**Kick-off: pneumatic sprue gripper**

Moulding shops need small air-driven tongs that pull hot sprues and light parts out of open injection moulds. They ride on the end-of-arm tool of a take-out robot, often several side by side. We make robot gripping parts in small batches. Dealers will stock this gripper as one item and service it at their own benches. Plan for 1,500 a year.

**Fit**
- Held in a 10 mm clamp (h9), 15 mm deep. An M5 air fitting with a face seal enters from behind, in line with the clamp.
- At most 24 mm wide, 12 mm thick and 65 mm long, open or closed, and 20 g.
- Fingers reach at least 14 mm past the body and pass through 5 mm gaps.
- Other versions carry our existing sensor holder, on one M2.5 screw in a jaw's back. Provide for it.

**Work**
- Open at least 8 mm at the tips. The usual sprue is 4 mm thick and may stand 1 mm off line; it must not be bent to the middle.
- Close with 15 N, both tips together, at 6 bar, the highest pressure. Still close at 2.5 bar.
- Carry 0.2 kg at 6 bar while the robot accelerates at 10 m/s².
- The robot offers one air line, which its stop circuit vents. A vented gripper must let go.
- Withstand a 50 N knock on a jaw's tip, outward or sideways.
- Run 5 million grips before service. Gripping surfaces and seals must then be replaceable.

**Surroundings**
- Sprues touch the gripper at up to 160 °C. The air around it is at -10 to 70 °C.
- No silicone anywhere, as it spoils mouldings that will be painted.

**Our limits**
- One fitter with a bench press assembles each gripper.
- Soft materials must come from grades we already stock.

**Design reasoning**

## What the tips ask of the drive

Two tips sharing 15 N need 7.5 N each. With the end of the gripping face 26.4 mm from a pivot, that is 198 N·mm per jaw after all losses. Opening 8 mm takes 4 mm per tip, or 9° of swing. I choose 11°, which gives 10 mm.

The robot pulls the payload with 0.2 × (9.8 + 10) = 4 N. A 50 N knock, 26 mm from the pivot, puts 1,300 N·mm into a jaw.

## Getting force and stroke into a small head

| Choice | Taken | Rejected, and why |
|---|---|---|
| Jaw motion | Both jaws swing on one axle | Parallel jaws: two 7 mm pistons with 4 mm of stroke each fill 22 mm of the 24 mm width before any jaw is added |
| Drive | Two pistons, back to back in a cross bore | One 8 mm piston along the shank with a 45° wedge: 15 N per tail × 11.1 mm = 167 N·mm, already below 198 |
| Coupling | Jaws independent | Geared jaws would push an off-line sprue to the middle |
| Return | Compression spring between the jaws | A torsion spring round the axle needs height in a slot that the jaws' rings fill |

The cross bore lies 9.7 mm behind the pivot. Air enters between the pistons and pushes both tails outward, which closes the tips.

## Does 8 mm of bore suffice?

At 6 bar, a piston gives 0.6 × π/4 × 8² = 30 N. The tail's face leans outward, so the lever grows from 10.0 mm open to 11.1 mm closed.

| Closed, at 6 bar, greased | N·mm per jaw |
|---|---|
| Piston, 30.2 N × 11.14 mm | 336 |
| Spring, 7.5 N × 7.6 mm | -57 |
| Seal, 2.5 N × 11.1 mm | -28 |
| Dome and piston guide, friction 0.1 | -31 |
| Pivot, 44 N × 3.5 mm × 0.1 | -15 |
| Left for the tip | 205 |

That is 7.8 N per tip, about 15.5 N together. A 7 mm bore would give about 10 N. At 2.5 bar the tips still share about 3 N.

## A body that is also the cylinder

The head is 20 × 10 mm. A 4.15 mm slot leaves two cheeks that guide the 4 mm jaws. A web stays round the cylinder, 6.8 mm to each side of the middle. The slot runs into both ends of the bore, so these mouths are 8.4 mm wide: a fitted seal, 8.3 mm across, passes the slot's edges untouched.

The thinnest cylinder wall, 0.65 mm, lies under the corner of the disc's recess. Its hoop stress is 0.6 × 4 / 0.65 = 4 MPa. The recess is therefore only 0.6 mm deep; at 2 mm it would break into the bore.

## One jaw, used twice

Each jaw has a ring of half its thickness. Turned over, the same piece laps onto the first, so one set of fixtures makes both.

Each jaw has two stops. Open, the tail's root meets the web. At 2° past the middle, a horn on the ring meets the slot's floor. The piston has then moved 2.4 mm, and its seal is still in the whole bore. No end caps are needed, because the tails keep the pistons in.

An outward knock is worst where the spring pocket and the M2.5 hole meet: 50 N × 18 mm / 6.2 mm³ = 145 MPa, against roughly 500 MPa yield for 7075-T6.

## Letting go without air

The spring has 0.4 mm wire, is 3.1 mm across and sits in a pocket in each jaw. It gives 5.6 N open and 7.5 N closed. Open is the worst place: 5.6 × 6.4 / 10.0 = 3.6 N at each piston, or about 3 N after friction, against an estimated 1.5 N of seal drag.

The price is a hard-worked wire. With a curvature factor of 1.21, 8 × 7.5 × 2.7 / (π × 0.4³) becomes 975 MPa closed; open it is 730 MPa.

## Pieces for 1,500 a year

This volume suits bar work; only the pad needs a mould.

| Piece | Count | Material | Process and what it asks |
|---|---|---|---|
| Body | 1 | Aluminium 7075-T6, anodised | Sawn, turned, milled; straight slot, round bores |
| Jaw | 2 | Aluminium 7075-T6, anodised | Milled from both faces, drilled from the edges |
| Pad | 2 | FKM rubber | Compression moulded, then post-cured; halves part along the studs |
| Axle | 1 | 42CrMo4 steel, blackened | Turned, then foot, cone and journal ground |
| Disc | 1 | Aluminium 7075-T6, anodised | Turned in two chuckings |
| Piston | 2 | Acetal | Turned and parted in one chucking |
| Spring | 1 | Spring steel, phosphated | Coiled, ends closed |
| O-ring 5 × 1.5 | 2 | NBR, 60 Shore A | Bought |

Silicone rubber is ruled out. Against sprues at 160 °C, NBR bears only about 100 °C and HNBR about 150 °C, so the pads are FKM, which bears about 200 °C. Three studs snap each pad into its jaw without glue.

## Air path

The M5 port in the shank's end leads through a 2 mm passage to the middle of the bore. Small bosses keep the pistons' faces apart there. The same passage vents them. There is no cable; the hose leaves behind the clamp.

## Assembly and service

1. Fit greased O-rings to the pistons and push one piston in from each side.
2. Snap the pads into the jaws.
3. Lay the body in a nest and slide in the right jaw, the spring and the left jaw. The open jaws' backs lie about flush with the body's sides, so a flat wall holds one and an arm on the nest the other.
4. Press in the axle from the front. Its cone draws the rings into line.
5. Press in the disc, then test leakage, closing and opening.

All grease is free of silicone. For service, a drift on the axle's foot drives axle and disc out together, which frees jaws, pads, spring and seals.

## Check against the brief

| Target | Verdict |
|---|---|
| 10 mm clamp, M5 fitting | Met: 10 h9 × 15 mm once anodised; M5 in the shank's end |
| 24 × 12 × 65 mm | Met: 20.6 × 10.1 × 56.5 mm closed |
| 20 g | Met by estimate: 10 g body, axle and disc, 3.5 g jaws and pads, 1 g the rest, so 14 to 15 g |
| Reach 14 mm, gaps of 5 mm | Met: 16 mm with jaws open; fingers 4 mm thick |
| M2.5 for sensor holder | Met, but the hole opens into the spring pocket after 2.4 mm, so the screw must be short |
| 8 mm opening | Met: 10 mm |
| 4 mm sprue, 1 mm off line | To be tested: the stops leave 1.6 mm, but the jaw that touches first pushes the sprue until the other arrives. Only friction, roughly 5 N, then holds the jaws off centre. Moulding shops must tell us the usual sprue's stiffness, so that its bend can be worked out |
| 15 N at 6 bar | To be tested: about 15.5 N greased, but only about 12 N if run dry, a miss. If the grease doesn't last until service, the bore must grow, and the head with it |
| Close at 2.5 bar | To be tested: about 3 N. This barely holds 0.2 kg at rest |
| 0.2 kg at 10 m/s² | To be tested: with pad friction of 0.5, less the wedge effect of jaws 6° open, about 8 N against 4 N |
| Let go when vented | To be tested: 3 N against 1.5 N |
| 50 N knock | Met: outward 145 MPa in the jaw; sideways about 90 MPa in jaw and cheek. Even trebled at a hole's edge, 145 MPa makes 435 MPa, below the yield of roughly 500 MPa. An inward knock may dent the horn |
| 5 million grips | To be tested: the spring has almost no fatigue reserve if every stroke closes empty. Its wire grade must first be fixed and its life worked out from that grade's fatigue chart. Wear of seals, domes and rings isn't shown yet |
| Replaceable pads and seals | Met: a drift frees them, and dealers need a bench press and the nest to refit axle and disc; how often the press seats can be reused is to be tested |
| Sprues at 160 °C | To be tested: the FKM pads bear about 200 °C, 40 °C more than the hottest sprue, but their grip, wear and the studs' snap must be tried before release. How warm the jaws make the NBR seals is still to be calculated |
| -10 to 70 °C | To be tested, chiefly seal drag and leakage when cold, and the grip of the FKM pads, which stiffen near -10 °C |
| No silicone | Met: FKM pads, NBR seals, silicone-free grease |
| 1,500 a year, one fitter, stock grades | Volume and fitter met: bar work, one rubber mould, straight pushes and two press fits. Stock to be checked: the pads need an FKM grade that we already hold, and the O-rings an NBR of 60 Shore A |

design.py (build123d, millimetres) builds the pieces and their assembly, and ends with product, the parts list, where each made piece names the folder of its shop programs. Its other words: bodies: what moves as one, the first standing still; joins: how the copies of a body hold; joints: a tree, each at 0 in the pose drawn; stops: copies that meet at the end of a range; followers: pushed along until they touch; springs: their two ends; cables: drawn only; order: each copy with the way it comes from, and how far; show: about six seconds of the product at work; stands: false if it is held, hung or bolted down; mounted: what a wall, door or bench holds; part_of: the larger machine; yearly: how many are made in a year; spec: the ratings, loads, sizes and flows of such a product; drives: what moves each axis; tools: tool points with their payload.

FILE: design.py
"""Single-acting pneumatic sprue gripper, 20 mm wide, with rubber pads and a 10 mm clamping shank.

Air enters by the shank and drives two pistons apart. Each pushes the tail of one jaw outward, so that the
tips close about a hollow axle. A spring between the jaws opens them when the air is vented.
"""
from math import acos, atan2, cos, degrees, pi, radians, sin, sqrt, tan

from build123d import *


# Body. Its origin is on the pivot, in the middle plane; the shank points to +Y.
WIDTH = 20
THICK = 10
SHOULDER_Y = 14.5
NOSE_R = 10.1
EDGE = 0.8                  # chamfer round both faces
LEAD = 0.3                  # lead-in of bores and spigots
LEAD_ANGLE = 30             # its slope where a press fit enters
SHANK_D = 9.96              # 10 h9 once anodised, for the 10 mm clamps of end-of-arm tools
SHANK_L = 15
SHANK_CHAMFER = 0.5
SHANK_ROOT_R = 0.4
PORT_D = 5                  # M5 air port, ISO 261, for a fitting with a face seal
PORT_PITCH = 0.8
PORT_DEPTH = 6
PORT_DRILL_DEPTH = 10
PASSAGE_D = 2
DRILL_POINT = 140
BORE_Y = 9.7
BORE_D = 8                  # the cylinder
MOUTH_D = 8.4               # its slotted ends are wider than a fitted seal, which is 8.3 across
MOUTH_LEAD = 0.4            # length of the chamfer at each mouth
SEAL_ANGLE = 15             # slope of that chamfer, and of the cone from mouth to cylinder
SLOT = 4.15                 # leaves the jaws 0.1 of side play once both are anodised
WEB_Y = 4.8                 # floor of the jaw slot, and each jaw's closing stop
WEB_X = 6.8                 # the web round the cylinder and its lead-ins reaches this far each way, and the open jaws stop here
RECESS_D = 16.4
RECESS_CHAMFER = 0.4
RECESS_DEPTH = 0.6
SPIGOT_D = 9.5              # seat of the disc
FOOT_D = 6.5                # seat of the axle

# Axle and disc, with the body's origin
HOLE_D = 5
PIVOT_D = 7
PIVOT_PLAY = 0.06           # 0.025 of it goes to the rings' anodising
AXLE_PRESS = 0.04           # interference of the ground foot in its H7 seat
DISC_PRESS = 0.05           # interference of the turned spigot in its H7 seat
END_PLAY = 0.1              # under the disc's spigot and over the axle
DISC_D = 16.3
DISC_PROUD = 0.1
DISC_HOLE_L = 2             # the disc's share of the central hole
SEAT_LEAD = 0.15            # short, as the spigot already guides the disc when the axle enters

# Jaw, drawn closed, on the +X side, with the body's origin. The other jaw is the same piece turned over.
OPEN = 11                   # each jaw's swing from the middle, which opens the tips to 10 mm
OVERRUN = 2                 # its swing past the middle, up to its stop, for worn pads and a sprue off centre
JAW_T = 4
JAW_EDGE = 0.15
TIP_Y = -27                 # the gripper is 55.7 long open, 56.5 closed
TIP_T = 1
HEEL = (9.5, -3)            # corner of the jaw's back
TAIL_X = 10.3               # 20.6 mm over the closed tails
TAIL_Y = 10
TAIL_R = 0.4
KNEE_Y = 7                  # the open jaw's tail lies along the web up to here
TAIL_LEAN = 5               # then its face leans outward, which lengthens the piston's lever as the jaw closes
NECK_Y = 2.9                # rear edge of the open jaw, where it passes the web
JAW_FILLET = 1.8
RING_R = 4.65
HORN_X = 4.8                # a horn on the ring meets the slot's floor this far beyond the middle
HORN_R = 1
LAP_R = 4.85                # room for the other jaw's ring
LAP_PLAY = 0.05
SENSOR_D = 2.5              # M2.5, ISO 261, for the sensor holder of other versions
SENSOR_PITCH = 0.45
SENSOR_FROM_HEEL = 5.5
SENSOR_SINK_D = 2.7
SENSOR_DEPTH = 3.6          # through, into the spring's pocket

# Pad. Its origin is on its back, at the middle stud.
PAD_L = 16
PAD_T = 1.4
PAD_Y = -18.8               # middle of the gripping face, on the jaw
PAD_CORNER_R = 0.9
PAD_EDGE_R = 0.4
STUD_Y = -18.3              # middle stud, on the jaw
STUD_PITCH = 6
STUD_D = 1.9
STUD_ROOT_R = 0.2
STUD_GRIP = 1.3             # metal under each head, short so that no stud buckles as it is pushed in
STUD_PRELOAD = 0.1          # the necks are shorter by this, and draw the pad onto its seat
HEAD_D = 2.6
HEAD_TOP_D = 1.9
HEAD_LENGTHS = (1.8, 2.9, 4.7)      # from the tip to the root
HEAD_R = 0.2
HEAD_SEAT_D = 2.7

# Piston, along Z from its inner end, and its seal
PISTON_D = 7.88             # still free in the anodised bore at 80 C
PISTON_L = 6.9              # the jaws reach their stops before the pistons meet
DOME_R = 4                  # small, so that the tail's thrust passes through the guided length; slides 1.5 mm, greased
DOME_SLOPE = 25             # the dome runs out in a cone that clears the tail
BOSS_D = 3                  # keeps the inlet open
BOSS_L = 0.2
GROOVE_Z = 1
GROOVE_W = 1.9              # groove for an O-ring 5 x 1.5, ISO 3601
GROOVE_D = 5.4              # squeezes it lightly, for little drag, yet by more than its cord and the piston stray
ORING_D = 5                 # a soft ring, 60 Shore A
ORING_CORD = 1.5

# Return spring, straight when the jaws are open and guided by their two deep pockets: 5.6 N open, 7.5 N closed.
# Net of greased friction it gives each piston 3 N open and 4 N closed, twice the vented seal's drag and more.
# Closed, its shorter side is 10.8 long, 2 more than solid (EN 13906-1, cyclic duty).
SPRING_D = 3.1
SPRING_WIRE = 0.4
SPRING_COILS = 19
SPRING_FREE = 22
SPRING_L = 14
SPRING_Y = -6.4
POCKET_D = 3.3
FLARE_D = 3.175             # the pocket's mouth flares toward the tip: a lead-in, and room for the bent spring
FLARE_ANGLE = 15
FLARE_FROM_FLOOR = 2.5

# Ratings
BAR = 6                     # highest air pressure
GRIP_N = 15
SEAL_N = 1.5                # drag of one greased seal when vented, an estimate
SEAL_PRESSURE_N = 1         # what the highest pressure adds to it, an estimate
STROKE_SECONDS = 0.02       # an estimate; the valve and the hose decide it
SPRUE_D = 4                 # a usual sprue
KNOCK_N = 50                # a finger or a knock on a jaw's tip


def turned(point, angle):
    """A point of the XY plane, turned about the pivot."""
    x, y, a = *point, radians(angle)
    return x * cos(a) - y * sin(a), x * sin(a) + y * cos(a)


def point_length(d, angle=DRILL_POINT):
    """Length of a drill's point."""
    return d / 2 / tan(radians(angle / 2))


def polar(radius, angle):
    return turned((radius, 0), angle)


def dome_x(angle):
    """Where a piston's crown stands when its jaw is open by this angle."""
    x, y = turned((WEB_X, KNEE_Y), angle - OPEN)
    lean = radians(TAIL_LEAN + OPEN - angle)
    return x + ((BORE_Y - y) * sin(lean) - DOME_R) / cos(lean) + DOME_R


def rim(part, d, z):
    """The circular edge of this diameter at this height."""
    return part.edges().filter_by(GeomType.CIRCLE).filter_by(lambda e: abs(2 * e.radius - d) + abs(e.arc_center.Z - z) < 0.001)


def corner(sketch, at):
    return sketch.vertices().sort_by_distance(at)[0]


END_Y = SHOULDER_Y + SHANK_L
CHEEK = (THICK - SLOT) / 2
TAPER = LEAD * tan(radians(LEAD_ANGLE))
SEAL_LEAD = (MOUTH_D - BORE_D) / 2 / tan(radians(SEAL_ANGLE))
ENTRY_D = MOUTH_D + 2 * MOUTH_LEAD * tan(radians(SEAL_ANGLE))
DISC_TOP = THICK / 2 + DISC_PROUD
FLANGE_Z = THICK / 2 - RECESS_DEPTH
SPIGOT_Z = SLOT / 2 + END_PLAY
SEAT_Z = DISC_TOP - DISC_HOLE_L
AXLE_TOP = SEAT_Z - END_PLAY
JOURNAL_D = PIVOT_D - PIVOT_PLAY
CONE_Z = -SLOT / 2 - LEAD - FOOT_D / 2      # apex of the chamfer that the axle's shoulder seats in
DOME_RIM = (DOME_R * sin(radians(DOME_SLOPE)), PISTON_L - DOME_R * (1 - cos(radians(DOME_SLOPE))))
SKIRT_Z = DOME_RIM[1] - (PISTON_D / 2 - DOME_RIM[0]) * tan(radians(DOME_SLOPE))
PISTON_X = dome_x(OPEN) - PISTON_L
STROKE = dome_x(0) - dome_x(OPEN)
SWING = OPEN + OVERRUN
TRAVEL = dome_x(-OVERRUN) - dome_x(OPEN)    # at its end, 0.6 mm of the land beyond the seal is still in the cylinder
PISTON_N = BAR / 10 * pi * BORE_D**2 / 4
HORN = Vector(turned((-HORN_X, WEB_Y - HORN_R), OVERRUN))               # centre of the horn's round end
HORN_ANGLE = degrees(atan2(HORN.Y, HORN.X))
HORN_SPREAD = degrees(acos((RING_R - HORN_R) / HORN.length))            # its flanks leave the ring this far to each side
LAP_ANGLE = 180 - HORN_ANGLE - HORN_SPREAD - OPEN                       # where the other jaw's front flank does, both open
STUDS = [((i - 1) * STUD_PITCH, head) for i, head in enumerate(HEAD_LENGTHS)]
BACK = (Vector(PAD_T + TIP_T, TIP_Y) - Vector(HEEL)).normalized()
SENSOR_PLANE = Plane(origin=Vector(HEEL) + BACK * SENSOR_FROM_HEEL, x_dir=BACK, z_dir=(-BACK.Y, BACK.X, 0))
POCKET_PLANE = Plane(origin=turned((SPRING_L / 2, SPRING_Y), -OPEN), x_dir=(0, 0, 1), z_dir=turned((-1, 0), -OPEN))


def make_body():
    half, top, core = WIDTH / 2, THICK / 2, (PORT_D - PORT_PITCH) / 2
    with BuildPart() as body:
        # Head: a chamfered bar whose nose is rounded about the pivot
        with BuildSketch(Plane.XZ.offset(-SHOULDER_Y)) as section:
            Rectangle(WIDTH, THICK)
            chamfer(section.vertices(), EDGE)
        extrude(amount=SHOULDER_Y + NOSE_R + EDGE)
        with BuildSketch(Plane.XZ):
            Polygon((NOSE_R - 2 * EDGE, -top - EDGE), (WIDTH, -top - EDGE), (WIDTH, top + EDGE),
                    (NOSE_R - 2 * EDGE, top + EDGE), (NOSE_R, top - EDGE), (NOSE_R, EDGE - top), align=None)
        revolve(axis=-Axis.Z, revolution_arc=180, mode=Mode.SUBTRACT)
        # Shank, with a root radius that the two faces cut through
        with BuildSketch() as shank:
            with Locations((0, SHOULDER_Y)):
                Rectangle(SHANK_D / 2, SHANK_L, align=Align.MIN)
                Rectangle(SHANK_D / 2 + 2 * SHANK_ROOT_R, EDGE, align=(Align.MIN, Align.MAX))
            chamfer(corner(shank, (SHANK_D / 2, END_Y)), SHANK_CHAMFER)
            fillet(corner(shank, (SHANK_D / 2, SHOULDER_Y)), SHANK_ROOT_R)
        revolve(axis=Axis.Y)
        Box(2 * WIDTH, 3 * END_Y, THICK, mode=Mode.INTERSECT)
        # Air port and passage
        with BuildSketch():
            Polygon((0, BORE_Y), (PASSAGE_D / 2, BORE_Y),
                    (PASSAGE_D / 2, END_Y - PORT_DRILL_DEPTH - point_length(2 * core - PASSAGE_D)),
                    (core, END_Y - PORT_DRILL_DEPTH), (core, END_Y - PORT_DEPTH), (PORT_D / 2, END_Y - PORT_DEPTH),
                    (PORT_D / 2, END_Y - LEAD), (PORT_D / 2 + LEAD, END_Y), (0, END_Y), align=None)
        revolve(axis=Axis.Y, mode=Mode.SUBTRACT)
        # Cylinder, with a wider, chamfered mouth and a lead-in for the seal at each end
        with BuildSketch(Plane.XY.shift_origin((0, BORE_Y, 0))):
            Polygon((0, 0), (half, 0), (half, ENTRY_D / 2), (half - MOUTH_LEAD, MOUTH_D / 2), (WEB_X, MOUTH_D / 2),
                    (WEB_X - SEAL_LEAD, BORE_D / 2), (0, BORE_D / 2), align=None)
            mirror(about=Plane.YZ)
        revolve(axis=Axis((0, BORE_Y, 0), (1, 0, 0)), mode=Mode.SUBTRACT)
        # Jaw slot, which runs into the mouths on both sides of the web
        with BuildSketch():
            with Locations((0, BORE_Y)):
                Rectangle(2 * WIDTH, BORE_Y + 2 * NOSE_R, align=(Align.CENTER, Align.MAX))
            with Locations((0, WEB_Y)):
                Rectangle(2 * WEB_X, BORE_Y, align=(Align.CENTER, Align.MIN), mode=Mode.SUBTRACT)
        extrude(amount=SLOT / 2, both=True, mode=Mode.SUBTRACT)
        # Seats of the disc in the front cheek and of the axle in the rear cheek
        with Locations((0, 0, top)):
            CounterBoreHole(SPIGOT_D / 2, RECESS_D / 2, RECESS_DEPTH, depth=top)
            Hole(FOOT_D / 2)
        chamfer(rim(body, RECESS_D, top), RECESS_CHAMFER)
        chamfer(rim(body, SPIGOT_D, FLANGE_Z) + rim(body, FOOT_D, -SLOT / 2) + rim(body, FOOT_D, -top), LEAD)
    return body.part


def hub_outline():
    """The ring, drawn out into the horn that ends the closing swing."""
    apex = polar(RING_R / cos(radians(HORN_SPREAD)), HORN_ANGLE)
    with BuildSketch() as outline:
        with BuildLine():
            rear, front = polar(RING_R, HORN_ANGLE - HORN_SPREAD), polar(RING_R, HORN_ANGLE + HORN_SPREAD)
            Polyline(rear, apex, front)
            ThreePointArc(front, polar(-RING_R, HORN_ANGLE), rear)
        make_face()
        fillet(corner(outline, apex), HORN_R)
    return outline.sketch


def jaw_outline():
    """Finger, hub and tail. The tail's root lies flat on the web when the jaw is open; the piston bears beyond its knee."""
    tail = (TAIL_X + TAIL_R * (TAIL_X - HEEL[0]) / (TAIL_Y - HEEL[1]), TAIL_Y)
    knee = turned((WEB_X, KNEE_Y), -OPEN)
    toe = (knee[0] + (TAIL_Y - knee[1]) * tan(radians(OPEN + TAIL_LEAN)), TAIL_Y)
    neck = turned((WEB_X, NECK_Y), -OPEN)
    ring_rear = turned((sqrt(RING_R**2 - NECK_Y**2), NECK_Y), -OPEN)
    ring_front = (PAD_T, -sqrt(RING_R**2 - PAD_T**2))
    with BuildSketch() as outline:
        Polygon((PAD_T, TIP_Y), (PAD_T + TIP_T, TIP_Y), HEEL, tail, toe, knee, neck, turned((0, NECK_Y), -OPEN), (PAD_T, 0), align=None)
        add(hub_outline())
        fillet([corner(outline, at) for at in (ring_front, ring_rear, neck)], JAW_FILLET)
        fillet([corner(outline, at) for at in (tail, toe)], TAIL_R)
    return outline.sketch


def lap_wall(inset=0):
    """Three points of the lap's wall on the open jaw: along the other jaw's horn, then in line with the tail's root."""
    r, x, a = LAP_R - inset, WEB_X - inset, radians(LAP_ANGLE)
    return [polar(r, LAP_ANGLE), (x, (r - x * cos(a)) / sin(a)), (x, KNEE_Y)]


def lap_outline():
    """Room for both hubs, carried over the ring's front fillet so that it leaves no feather edge."""
    flank, bend, end = lap_wall()
    points = [flank, bend, end, *((-x, y) for x, y in (end, bend, flank))]
    with BuildSketch() as outline:
        Polygon(*(turned(point, -OPEN) for point in points), align=None)
        fillet(corner(outline, turned(bend, -OPEN)), JAW_FILLET)
        Circle(LAP_R)
        with Locations((PAD_T, 0)):
            Rectangle(RING_R, 2 * RING_R, align=Align.MAX)
    return outline.sketch


def make_jaw():
    with BuildPart() as jaw:
        extrude(jaw_outline(), amount=JAW_T / 2, both=True)
        faces = jaw.faces().sort_by(Axis.Z)
        chamfer(faces[0].edges() + faces[-1].edges(), JAW_EDGE)
        # Half lap and pivot bore
        with BuildSketch(Plane.XY.offset(-LAP_PLAY)):
            add(lap_outline())
        extrude(amount=JAW_T, mode=Mode.SUBTRACT)
        Hole(PIVOT_D / 2)
        chamfer(rim(jaw, PIVOT_D, -LAP_PLAY) + rim(jaw, PIVOT_D, -JAW_T / 2), LEAD)
        # Stud holes: a lead-in on the pad's side, a counterbore for the head
        with Locations(Plane((PAD_T, STUD_Y, 0), x_dir=(0, 1, 0), z_dir=(-1, 0, 0))):
            with GridLocations(STUD_PITCH, 0, len(STUDS), 1):
                CounterSinkHole(STUD_D / 2, STUD_D / 2 + LEAD, depth=STUD_GRIP, counter_sink_angle=90)
        with BuildSketch(Plane((PAD_T + STUD_GRIP, STUD_Y, 0), x_dir=(0, 1, 0), z_dir=(1, 0, 0))):
            with GridLocations(STUD_PITCH, 0, len(STUDS), 1):
                Circle(HEAD_SEAT_D / 2)
        extrude(amount=TAIL_X, mode=Mode.SUBTRACT)
        # Spring pocket, with its flared mouth
        with BuildSketch(POCKET_PLANE):
            Circle(POCKET_D / 2)
        extrude(amount=SPRING_L / 2, mode=Mode.SUBTRACT)
        with BuildSketch(POCKET_PLANE.offset(FLARE_FROM_FLOOR)):
            Circle(FLARE_D / 2)
        extrude(amount=SPRING_L / 2, dir=POCKET_PLANE.z_dir.rotate(Axis.Z, FLARE_ANGLE), mode=Mode.SUBTRACT)
        # Countersunk, tapped hole for a sensor holder, square to the back
        with Locations(SENSOR_PLANE):
            CounterSinkHole(SENSOR_D / 2, SENSOR_SINK_D / 2, depth=SENSOR_DEPTH, counter_sink_angle=90)
    return jaw.part


def make_pad():
    neck = STUD_GRIP - STUD_PRELOAD
    with BuildPart() as pad:
        with BuildSketch(Plane.YZ):
            with Locations((PAD_Y - STUD_Y, 0)):
                RectangleRounded(PAD_L, JAW_T, PAD_CORNER_R)
        extrude(amount=-PAD_T)
        fillet(pad.faces().sort_by(Axis.X)[0].edges(), PAD_EDGE_R)
        # Studs with cone heads, which snap through the jaw
        for y, head in STUDS:
            with BuildSketch(Plane.XY.shift_origin((0, y, 0))) as stud:
                Polygon((0, 0), (neck + head, 0), (neck + head, HEAD_TOP_D / 2), (neck, HEAD_D / 2),
                        (neck, STUD_D / 2), (0, STUD_D / 2), align=None)
                fillet(corner(stud, (neck + head, HEAD_TOP_D / 2)), HEAD_R)
            revolve(axis=Axis((0, y, 0), (1, 0, 0)))
        back = pad.faces().filter_by(Plane.YZ).sort_by(SortBy.AREA)[-1]
        fillet([root.edge() for root in back.inner_wires()], STUD_ROOT_R)
    return pad.part


def make_axle():
    foot, journal = (FOOT_D + AXLE_PRESS) / 2, JOURNAL_D / 2
    with BuildPart() as axle:
        # A foot for the rear cheek, the journal of both jaws, and between them a cone, which draws the rings
        # into line as it passes and then seats in the cheek's chamfer
        with BuildSketch(Plane.XZ):
            Polygon((0, -THICK / 2), (foot - TAPER, -THICK / 2), (foot, LEAD - THICK / 2), (foot, CONE_Z + foot),
                    (journal, CONE_Z + journal), (journal, AXLE_TOP - LEAD), (journal - TAPER, AXLE_TOP), (0, AXLE_TOP), align=None)
        revolve(axis=Axis.Z)
        Hole(HOLE_D / 2)
        chamfer(rim(axle, HOLE_D, -THICK / 2), LEAD)
    return axle.part


def make_disc():
    spigot, seat = (SPIGOT_D + DISC_PRESS) / 2, PIVOT_D / 2
    with BuildPart() as disc:
        with BuildSketch(Plane.XY.offset(FLANGE_Z)):
            Circle(DISC_D / 2)
        extrude(amount=DISC_TOP - FLANGE_Z)
        # Spigot for the front cheek, with a seat for the axle's upper end
        with BuildSketch(Plane.XZ):
            Polygon((seat + SEAT_LEAD, SPIGOT_Z), (spigot - TAPER, SPIGOT_Z), (spigot, SPIGOT_Z + LEAD), (spigot, FLANGE_Z),
                    (0, FLANGE_Z), (0, SEAT_Z), (seat, SEAT_Z), (seat, SPIGOT_Z + SEAT_LEAD), align=None)
        revolve(axis=Axis.Z)
        Hole(HOLE_D / 2)
        chamfer(rim(disc, DISC_D, DISC_TOP) + rim(disc, HOLE_D, DISC_TOP), LEAD)
    return disc.part


def make_piston():
    r = PISTON_D / 2
    with BuildPart() as piston:
        with BuildSketch(Plane.XZ) as profile:
            with BuildLine():
                Polyline((0, PISTON_L), (0, 0), (BOSS_D / 2, 0), (BOSS_D / 2, BOSS_L), (r, BOSS_L), (r, SKIRT_Z), DOME_RIM)
                RadiusArc(DOME_RIM, (0, PISTON_L), -DOME_R)
            make_face()
            chamfer(corner(profile, (r, BOSS_L)), LEAD)
            with Locations((GROOVE_D / 2, GROOVE_Z)):
                Rectangle(r, GROOVE_W, align=Align.MIN, mode=Mode.SUBTRACT)
        revolve(axis=Axis.Z)
    return piston.part


def make_o_ring():
    # At its free size; fitted, it is stretched by 8% onto the groove's floor
    with BuildPart() as ring:
        Torus((ORING_D + ORING_CORD) / 2, ORING_CORD / 2)
    return ring.part


def make_spring():
    with BuildPart() as spring:
        with BuildSketch():
            Circle(SPRING_D / 2)
            Circle(SPRING_D / 2 - SPRING_WIRE, mode=Mode.SUBTRACT)
        extrude(amount=SPRING_L)
    return spring.part


MID_Z = THICK / 2

if __name__ == "__main__":
    body, jaw, pad, axle, disc = make_body(), make_jaw(), make_pad(), make_axle(), make_disc()
    piston, o_ring, spring = make_piston(), make_o_ring(), make_spring()
    upright = Location((0, 0, MID_Z))
    turned_over = Location((0, 0, MID_Z), (0, 180, 0))
    on_pivot = Location((0, 0, 0), (0, 0, OPEN))
    on_jaw = on_pivot * Location((PAD_T, STUD_Y, 0))
    in_bore = Location((PISTON_X, BORE_Y, 0), (0, 90, 0))
    in_groove = in_bore * Location((0, 0, GROOVE_Z + GROOVE_W / 2))
    assembly = Compound(children=[
        upright * body,  # Body-1
        upright * axle,  # Axle-1
        upright * disc,  # Disc-1
        upright * on_pivot * jaw,  # Jaw-1
        turned_over * on_pivot * jaw,  # Jaw-2
        upright * on_jaw * pad,  # Pad-1
        turned_over * on_jaw * pad,  # Pad-2
        upright * in_bore * piston,  # Piston-1
        turned_over * in_bore * piston,  # Piston-2
        upright * in_groove * o_ring,  # O-ring-1
        turned_over * in_groove * o_ring,  # O-ring-2
        Location((-SPRING_L / 2, SPRING_Y, MID_Z), (0, 90, 0)) * spring,  # Spring-1
    ])

OUT_X, OUT_Y = turned((1, 0), OPEN)         # the way the right pad's studs point
GRIP = [*turned((0, PAD_Y), OPEN), MID_Z]
PAD_REACH = PAD_L / 2 - PAD_Y - PAD_EDGE_R  # from the pivot to the end of the gripping face
TIP = [*turned((PAD_T + TIP_T / 2, TIP_Y + TIP_T), OPEN), MID_Z]
ON_SPRUE = dome_x(SPRUE_D / 2 / -PAD_Y * 180 / pi) - dome_x(OPEN)
PISTON_DRIVE = {"rated": PISTON_N - SEAL_N - SEAL_PRESSURE_N, "peak": PISTON_N, "speed": STROKE / STROKE_SECONDS, "brake": False}

product = {
    "name": "Pneumatic sprue gripper with rubber pads",
    "yearly": 1500,
    "pieces": {
        "Body": {"folder": "body", "material": "aluminium 7075-T6", "finish": "#1e1f22 anodised aluminium"},
        "Jaw": {"folder": "jaw", "material": "aluminium 7075-T6", "finish": "#1e1f22 anodised aluminium"},
        "Pad": {"folder": "pad", "material": "rubber FKM", "finish": "#f5c60a rubber"},
        "Axle": {"folder": "axle", "material": "alloy steel 42CrMo4", "finish": "blackened steel"},
        "Disc": {"folder": "disc", "material": "aluminium 7075-T6", "finish": "#8a2340 anodised aluminium"},
        "Piston": {"folder": "piston", "material": "acetal (POM)", "finish": "white plastic"},
        "Spring": {"folder": "spring", "material": "spring steel", "finish": "#2b2c2e phosphated steel"},
        "O-ring": {"bought": "ORING 5x1.5", "material": "rubber NBR", "finish": "black rubber"},
    },
    "bodies": {
        "body": ["Body-1", "Axle-1", "Disc-1"],
        "right jaw": ["Jaw-1", "Pad-1"],
        "left jaw": ["Jaw-2", "Pad-2"],
        "right piston": ["Piston-1", "O-ring-1"],
        "left piston": ["Piston-2", "O-ring-2"],
    },
    "joins": [["Axle-1", "Body-1", "press"], ["Disc-1", "Body-1", "press"], ["Pad-1", "Jaw-1", "snap"], ["Pad-2", "Jaw-2", "snap"]],
    # The shank slides and turns in the tool's clamp, which is no part of the gripper.
    # The jaws are not geared, as this size is not self-centring: they close on a sprue where it stands. Each has a stop
    # both ways, which keeps its piston in the cylinder, and the shut pads within OVERRUN of the middle.
    "joints": [
        {"name": "right piston", "type": "slide", "on": "body", "moves": "right piston", "at": [0, BORE_Y, MID_Z], "axis": [1, 0, 0], "range": [0, TRAVEL]},
        {"name": "left piston", "type": "slide", "on": "body", "moves": "left piston", "at": [0, BORE_Y, MID_Z], "axis": [-1, 0, 0], "range": [0, TRAVEL]},
        {"name": "right jaw", "type": "hinge", "on": "body", "moves": "right jaw", "at": [0, 0, MID_Z], "axis": [0, 0, -1], "range": [0, SWING]},
        {"name": "left jaw", "type": "hinge", "on": "body", "moves": "left jaw", "at": [0, 0, MID_Z], "axis": [0, 0, 1], "range": [0, SWING]},
    ],
    "followers": [
        {"joint": "right jaw", "between": ["Jaw-1", "Piston-1"], "toward": -1},
        {"joint": "left jaw", "between": ["Jaw-2", "Piston-2"], "toward": -1},
    ],
    "stops": [
        {"joint": "right jaw", "at": 0, "between": ["Jaw-1", "Body-1"]},
        {"joint": "left jaw", "at": 0, "between": ["Jaw-2", "Body-1"]},
        {"joint": "right jaw", "at": SWING, "between": ["Jaw-1", "Body-1"]},
        {"joint": "left jaw", "at": SWING, "between": ["Jaw-2", "Body-1"]},
    ],
    "springs": [{"copy": "Spring-1", "from": ["left jaw", [-SPRING_L / 2, SPRING_Y, MID_Z]], "to": ["right jaw", [SPRING_L / 2, SPRING_Y, MID_Z]]}],
    # Single-acting: air only pushes the pistons outward, and the spring brings them home through the jaws
    "drives": [
        {"joint": "right piston", "by": ["Body-1", "Piston-1"], **PISTON_DRIVE},
        {"joint": "left piston", "by": ["Body-1", "Piston-2"], **PISTON_DRIVE},
    ],
    "tools": [{"on": "Pad-1", "at": GRIP, "payload_kg": 0.2}],
    # Supply: filtered air, 2.5 to 6 bar, 0.2 cm3 a stroke, from the robot's 3/2 valve to the M5 port; the passage
    # leads it between both pistons. Venting opens the jaws. There is no electric part, and so no cable.
    "cables": [],
    # Seals, cylinder, domes, tails, rings and spring are greased, without silicone, as they go in.
    # The body lies in the press's nest. The open jaws' heels are flush with its sides, so a flat wall closed against the right
    # side keeps that jaw in, while one arm holds the left jaw in against the spring and the other sets the axle.
    # For new seals, a drift on the axle's foot drives axle and disc out.
    # The O-rings are stretched over the pistons' lands, and the studs' heads squeezed through their holes
    "order": [
        {"put": ["Body-1"]},
        {"group": "right piston", "steps": [{"put": ["Piston-1"]}, {"put": ["O-ring-1"], "from": [-1, 0, 0], "travel": 5}]},
        {"put": ["@right piston"], "from": [1, 0, 0], "travel": 15},
        {"group": "left piston", "steps": [{"put": ["Piston-2"]}, {"put": ["O-ring-2"], "from": [1, 0, 0], "travel": 5}]},
        {"put": ["@left piston"], "from": [-1, 0, 0], "travel": 15},
        {"group": "right jaw", "steps": [{"put": ["Jaw-1"]}, {"put": ["Pad-1"], "from": [-OUT_X, -OUT_Y, 0], "travel": 10}]},
        {"put": ["@right jaw"], "from": [1, 0, 0], "travel": 20},
        {"put": ["Spring-1"], "from": [-1, 0, 0], "travel": 25},
        {"group": "left jaw", "steps": [{"put": ["Jaw-2"]}, {"put": ["Pad-2"], "from": [OUT_X, -OUT_Y, 0], "travel": 10}]},
        {"put": ["@left jaw"], "from": [-1, 0, 0], "travel": 20},
        {"put": ["Axle-1"], "from": [0, 0, 1], "travel": 15},
        {"put": ["Disc-1"], "from": [0, 0, 1], "travel": 10},
    ],
    "show": [{"move": {"right piston": stroke, "left piston": stroke}, "seconds": seconds}
             for stroke, seconds in ((ON_SPRUE, 0.8), (ON_SPRUE, 1), (0, 0.8), (0, 0.4), (STROKE, 1), (STROKE, 1), (0, 1))],
    "stands": False,
    "mounted": ["Body-1"],
    "part_of": "end-of-arm tool of a take-out robot",
    "spec": {
        "size": [56, WIDTH, THICK],
        "grams": 15,
        "mates": [["Body-1", "M5"]],
        # With domes, tails and rings greased (friction 0.1), the tips give 15.6 N at 6 bar and 3 N at 2.5 bar
        "work": [{"drive": f"{side} piston", "by": "fluid", "out": f"{side} jaw", "travel": SWING,
                  "newtons": GRIP_N / 2 * PAD_REACH, "rated": PISTON_DRIVE["rated"]} for side in ("right", "left")],
        "loads": [{"in": "Body-1", "bar": BAR},
                  {"on": "Pad-1", "newtons": GRIP_N, "way": [OUT_X, OUT_Y, 0], "at": GRIP},
                  {"on": "Jaw-1", "newtons": KNOCK_N, "way": [OUT_X, OUT_Y, 0], "at": TIP},
                  {"on": "Jaw-1", "newtons": KNOCK_N, "way": [0, 0, 1], "at": TIP}],
        "flows": [{"of": "air", "bar": BAR, "in": [0, END_Y - 1, MID_Z], "out": [0, BORE_Y + BORE_D / 3, MID_Z], "bore": 0.5}],
    },
}
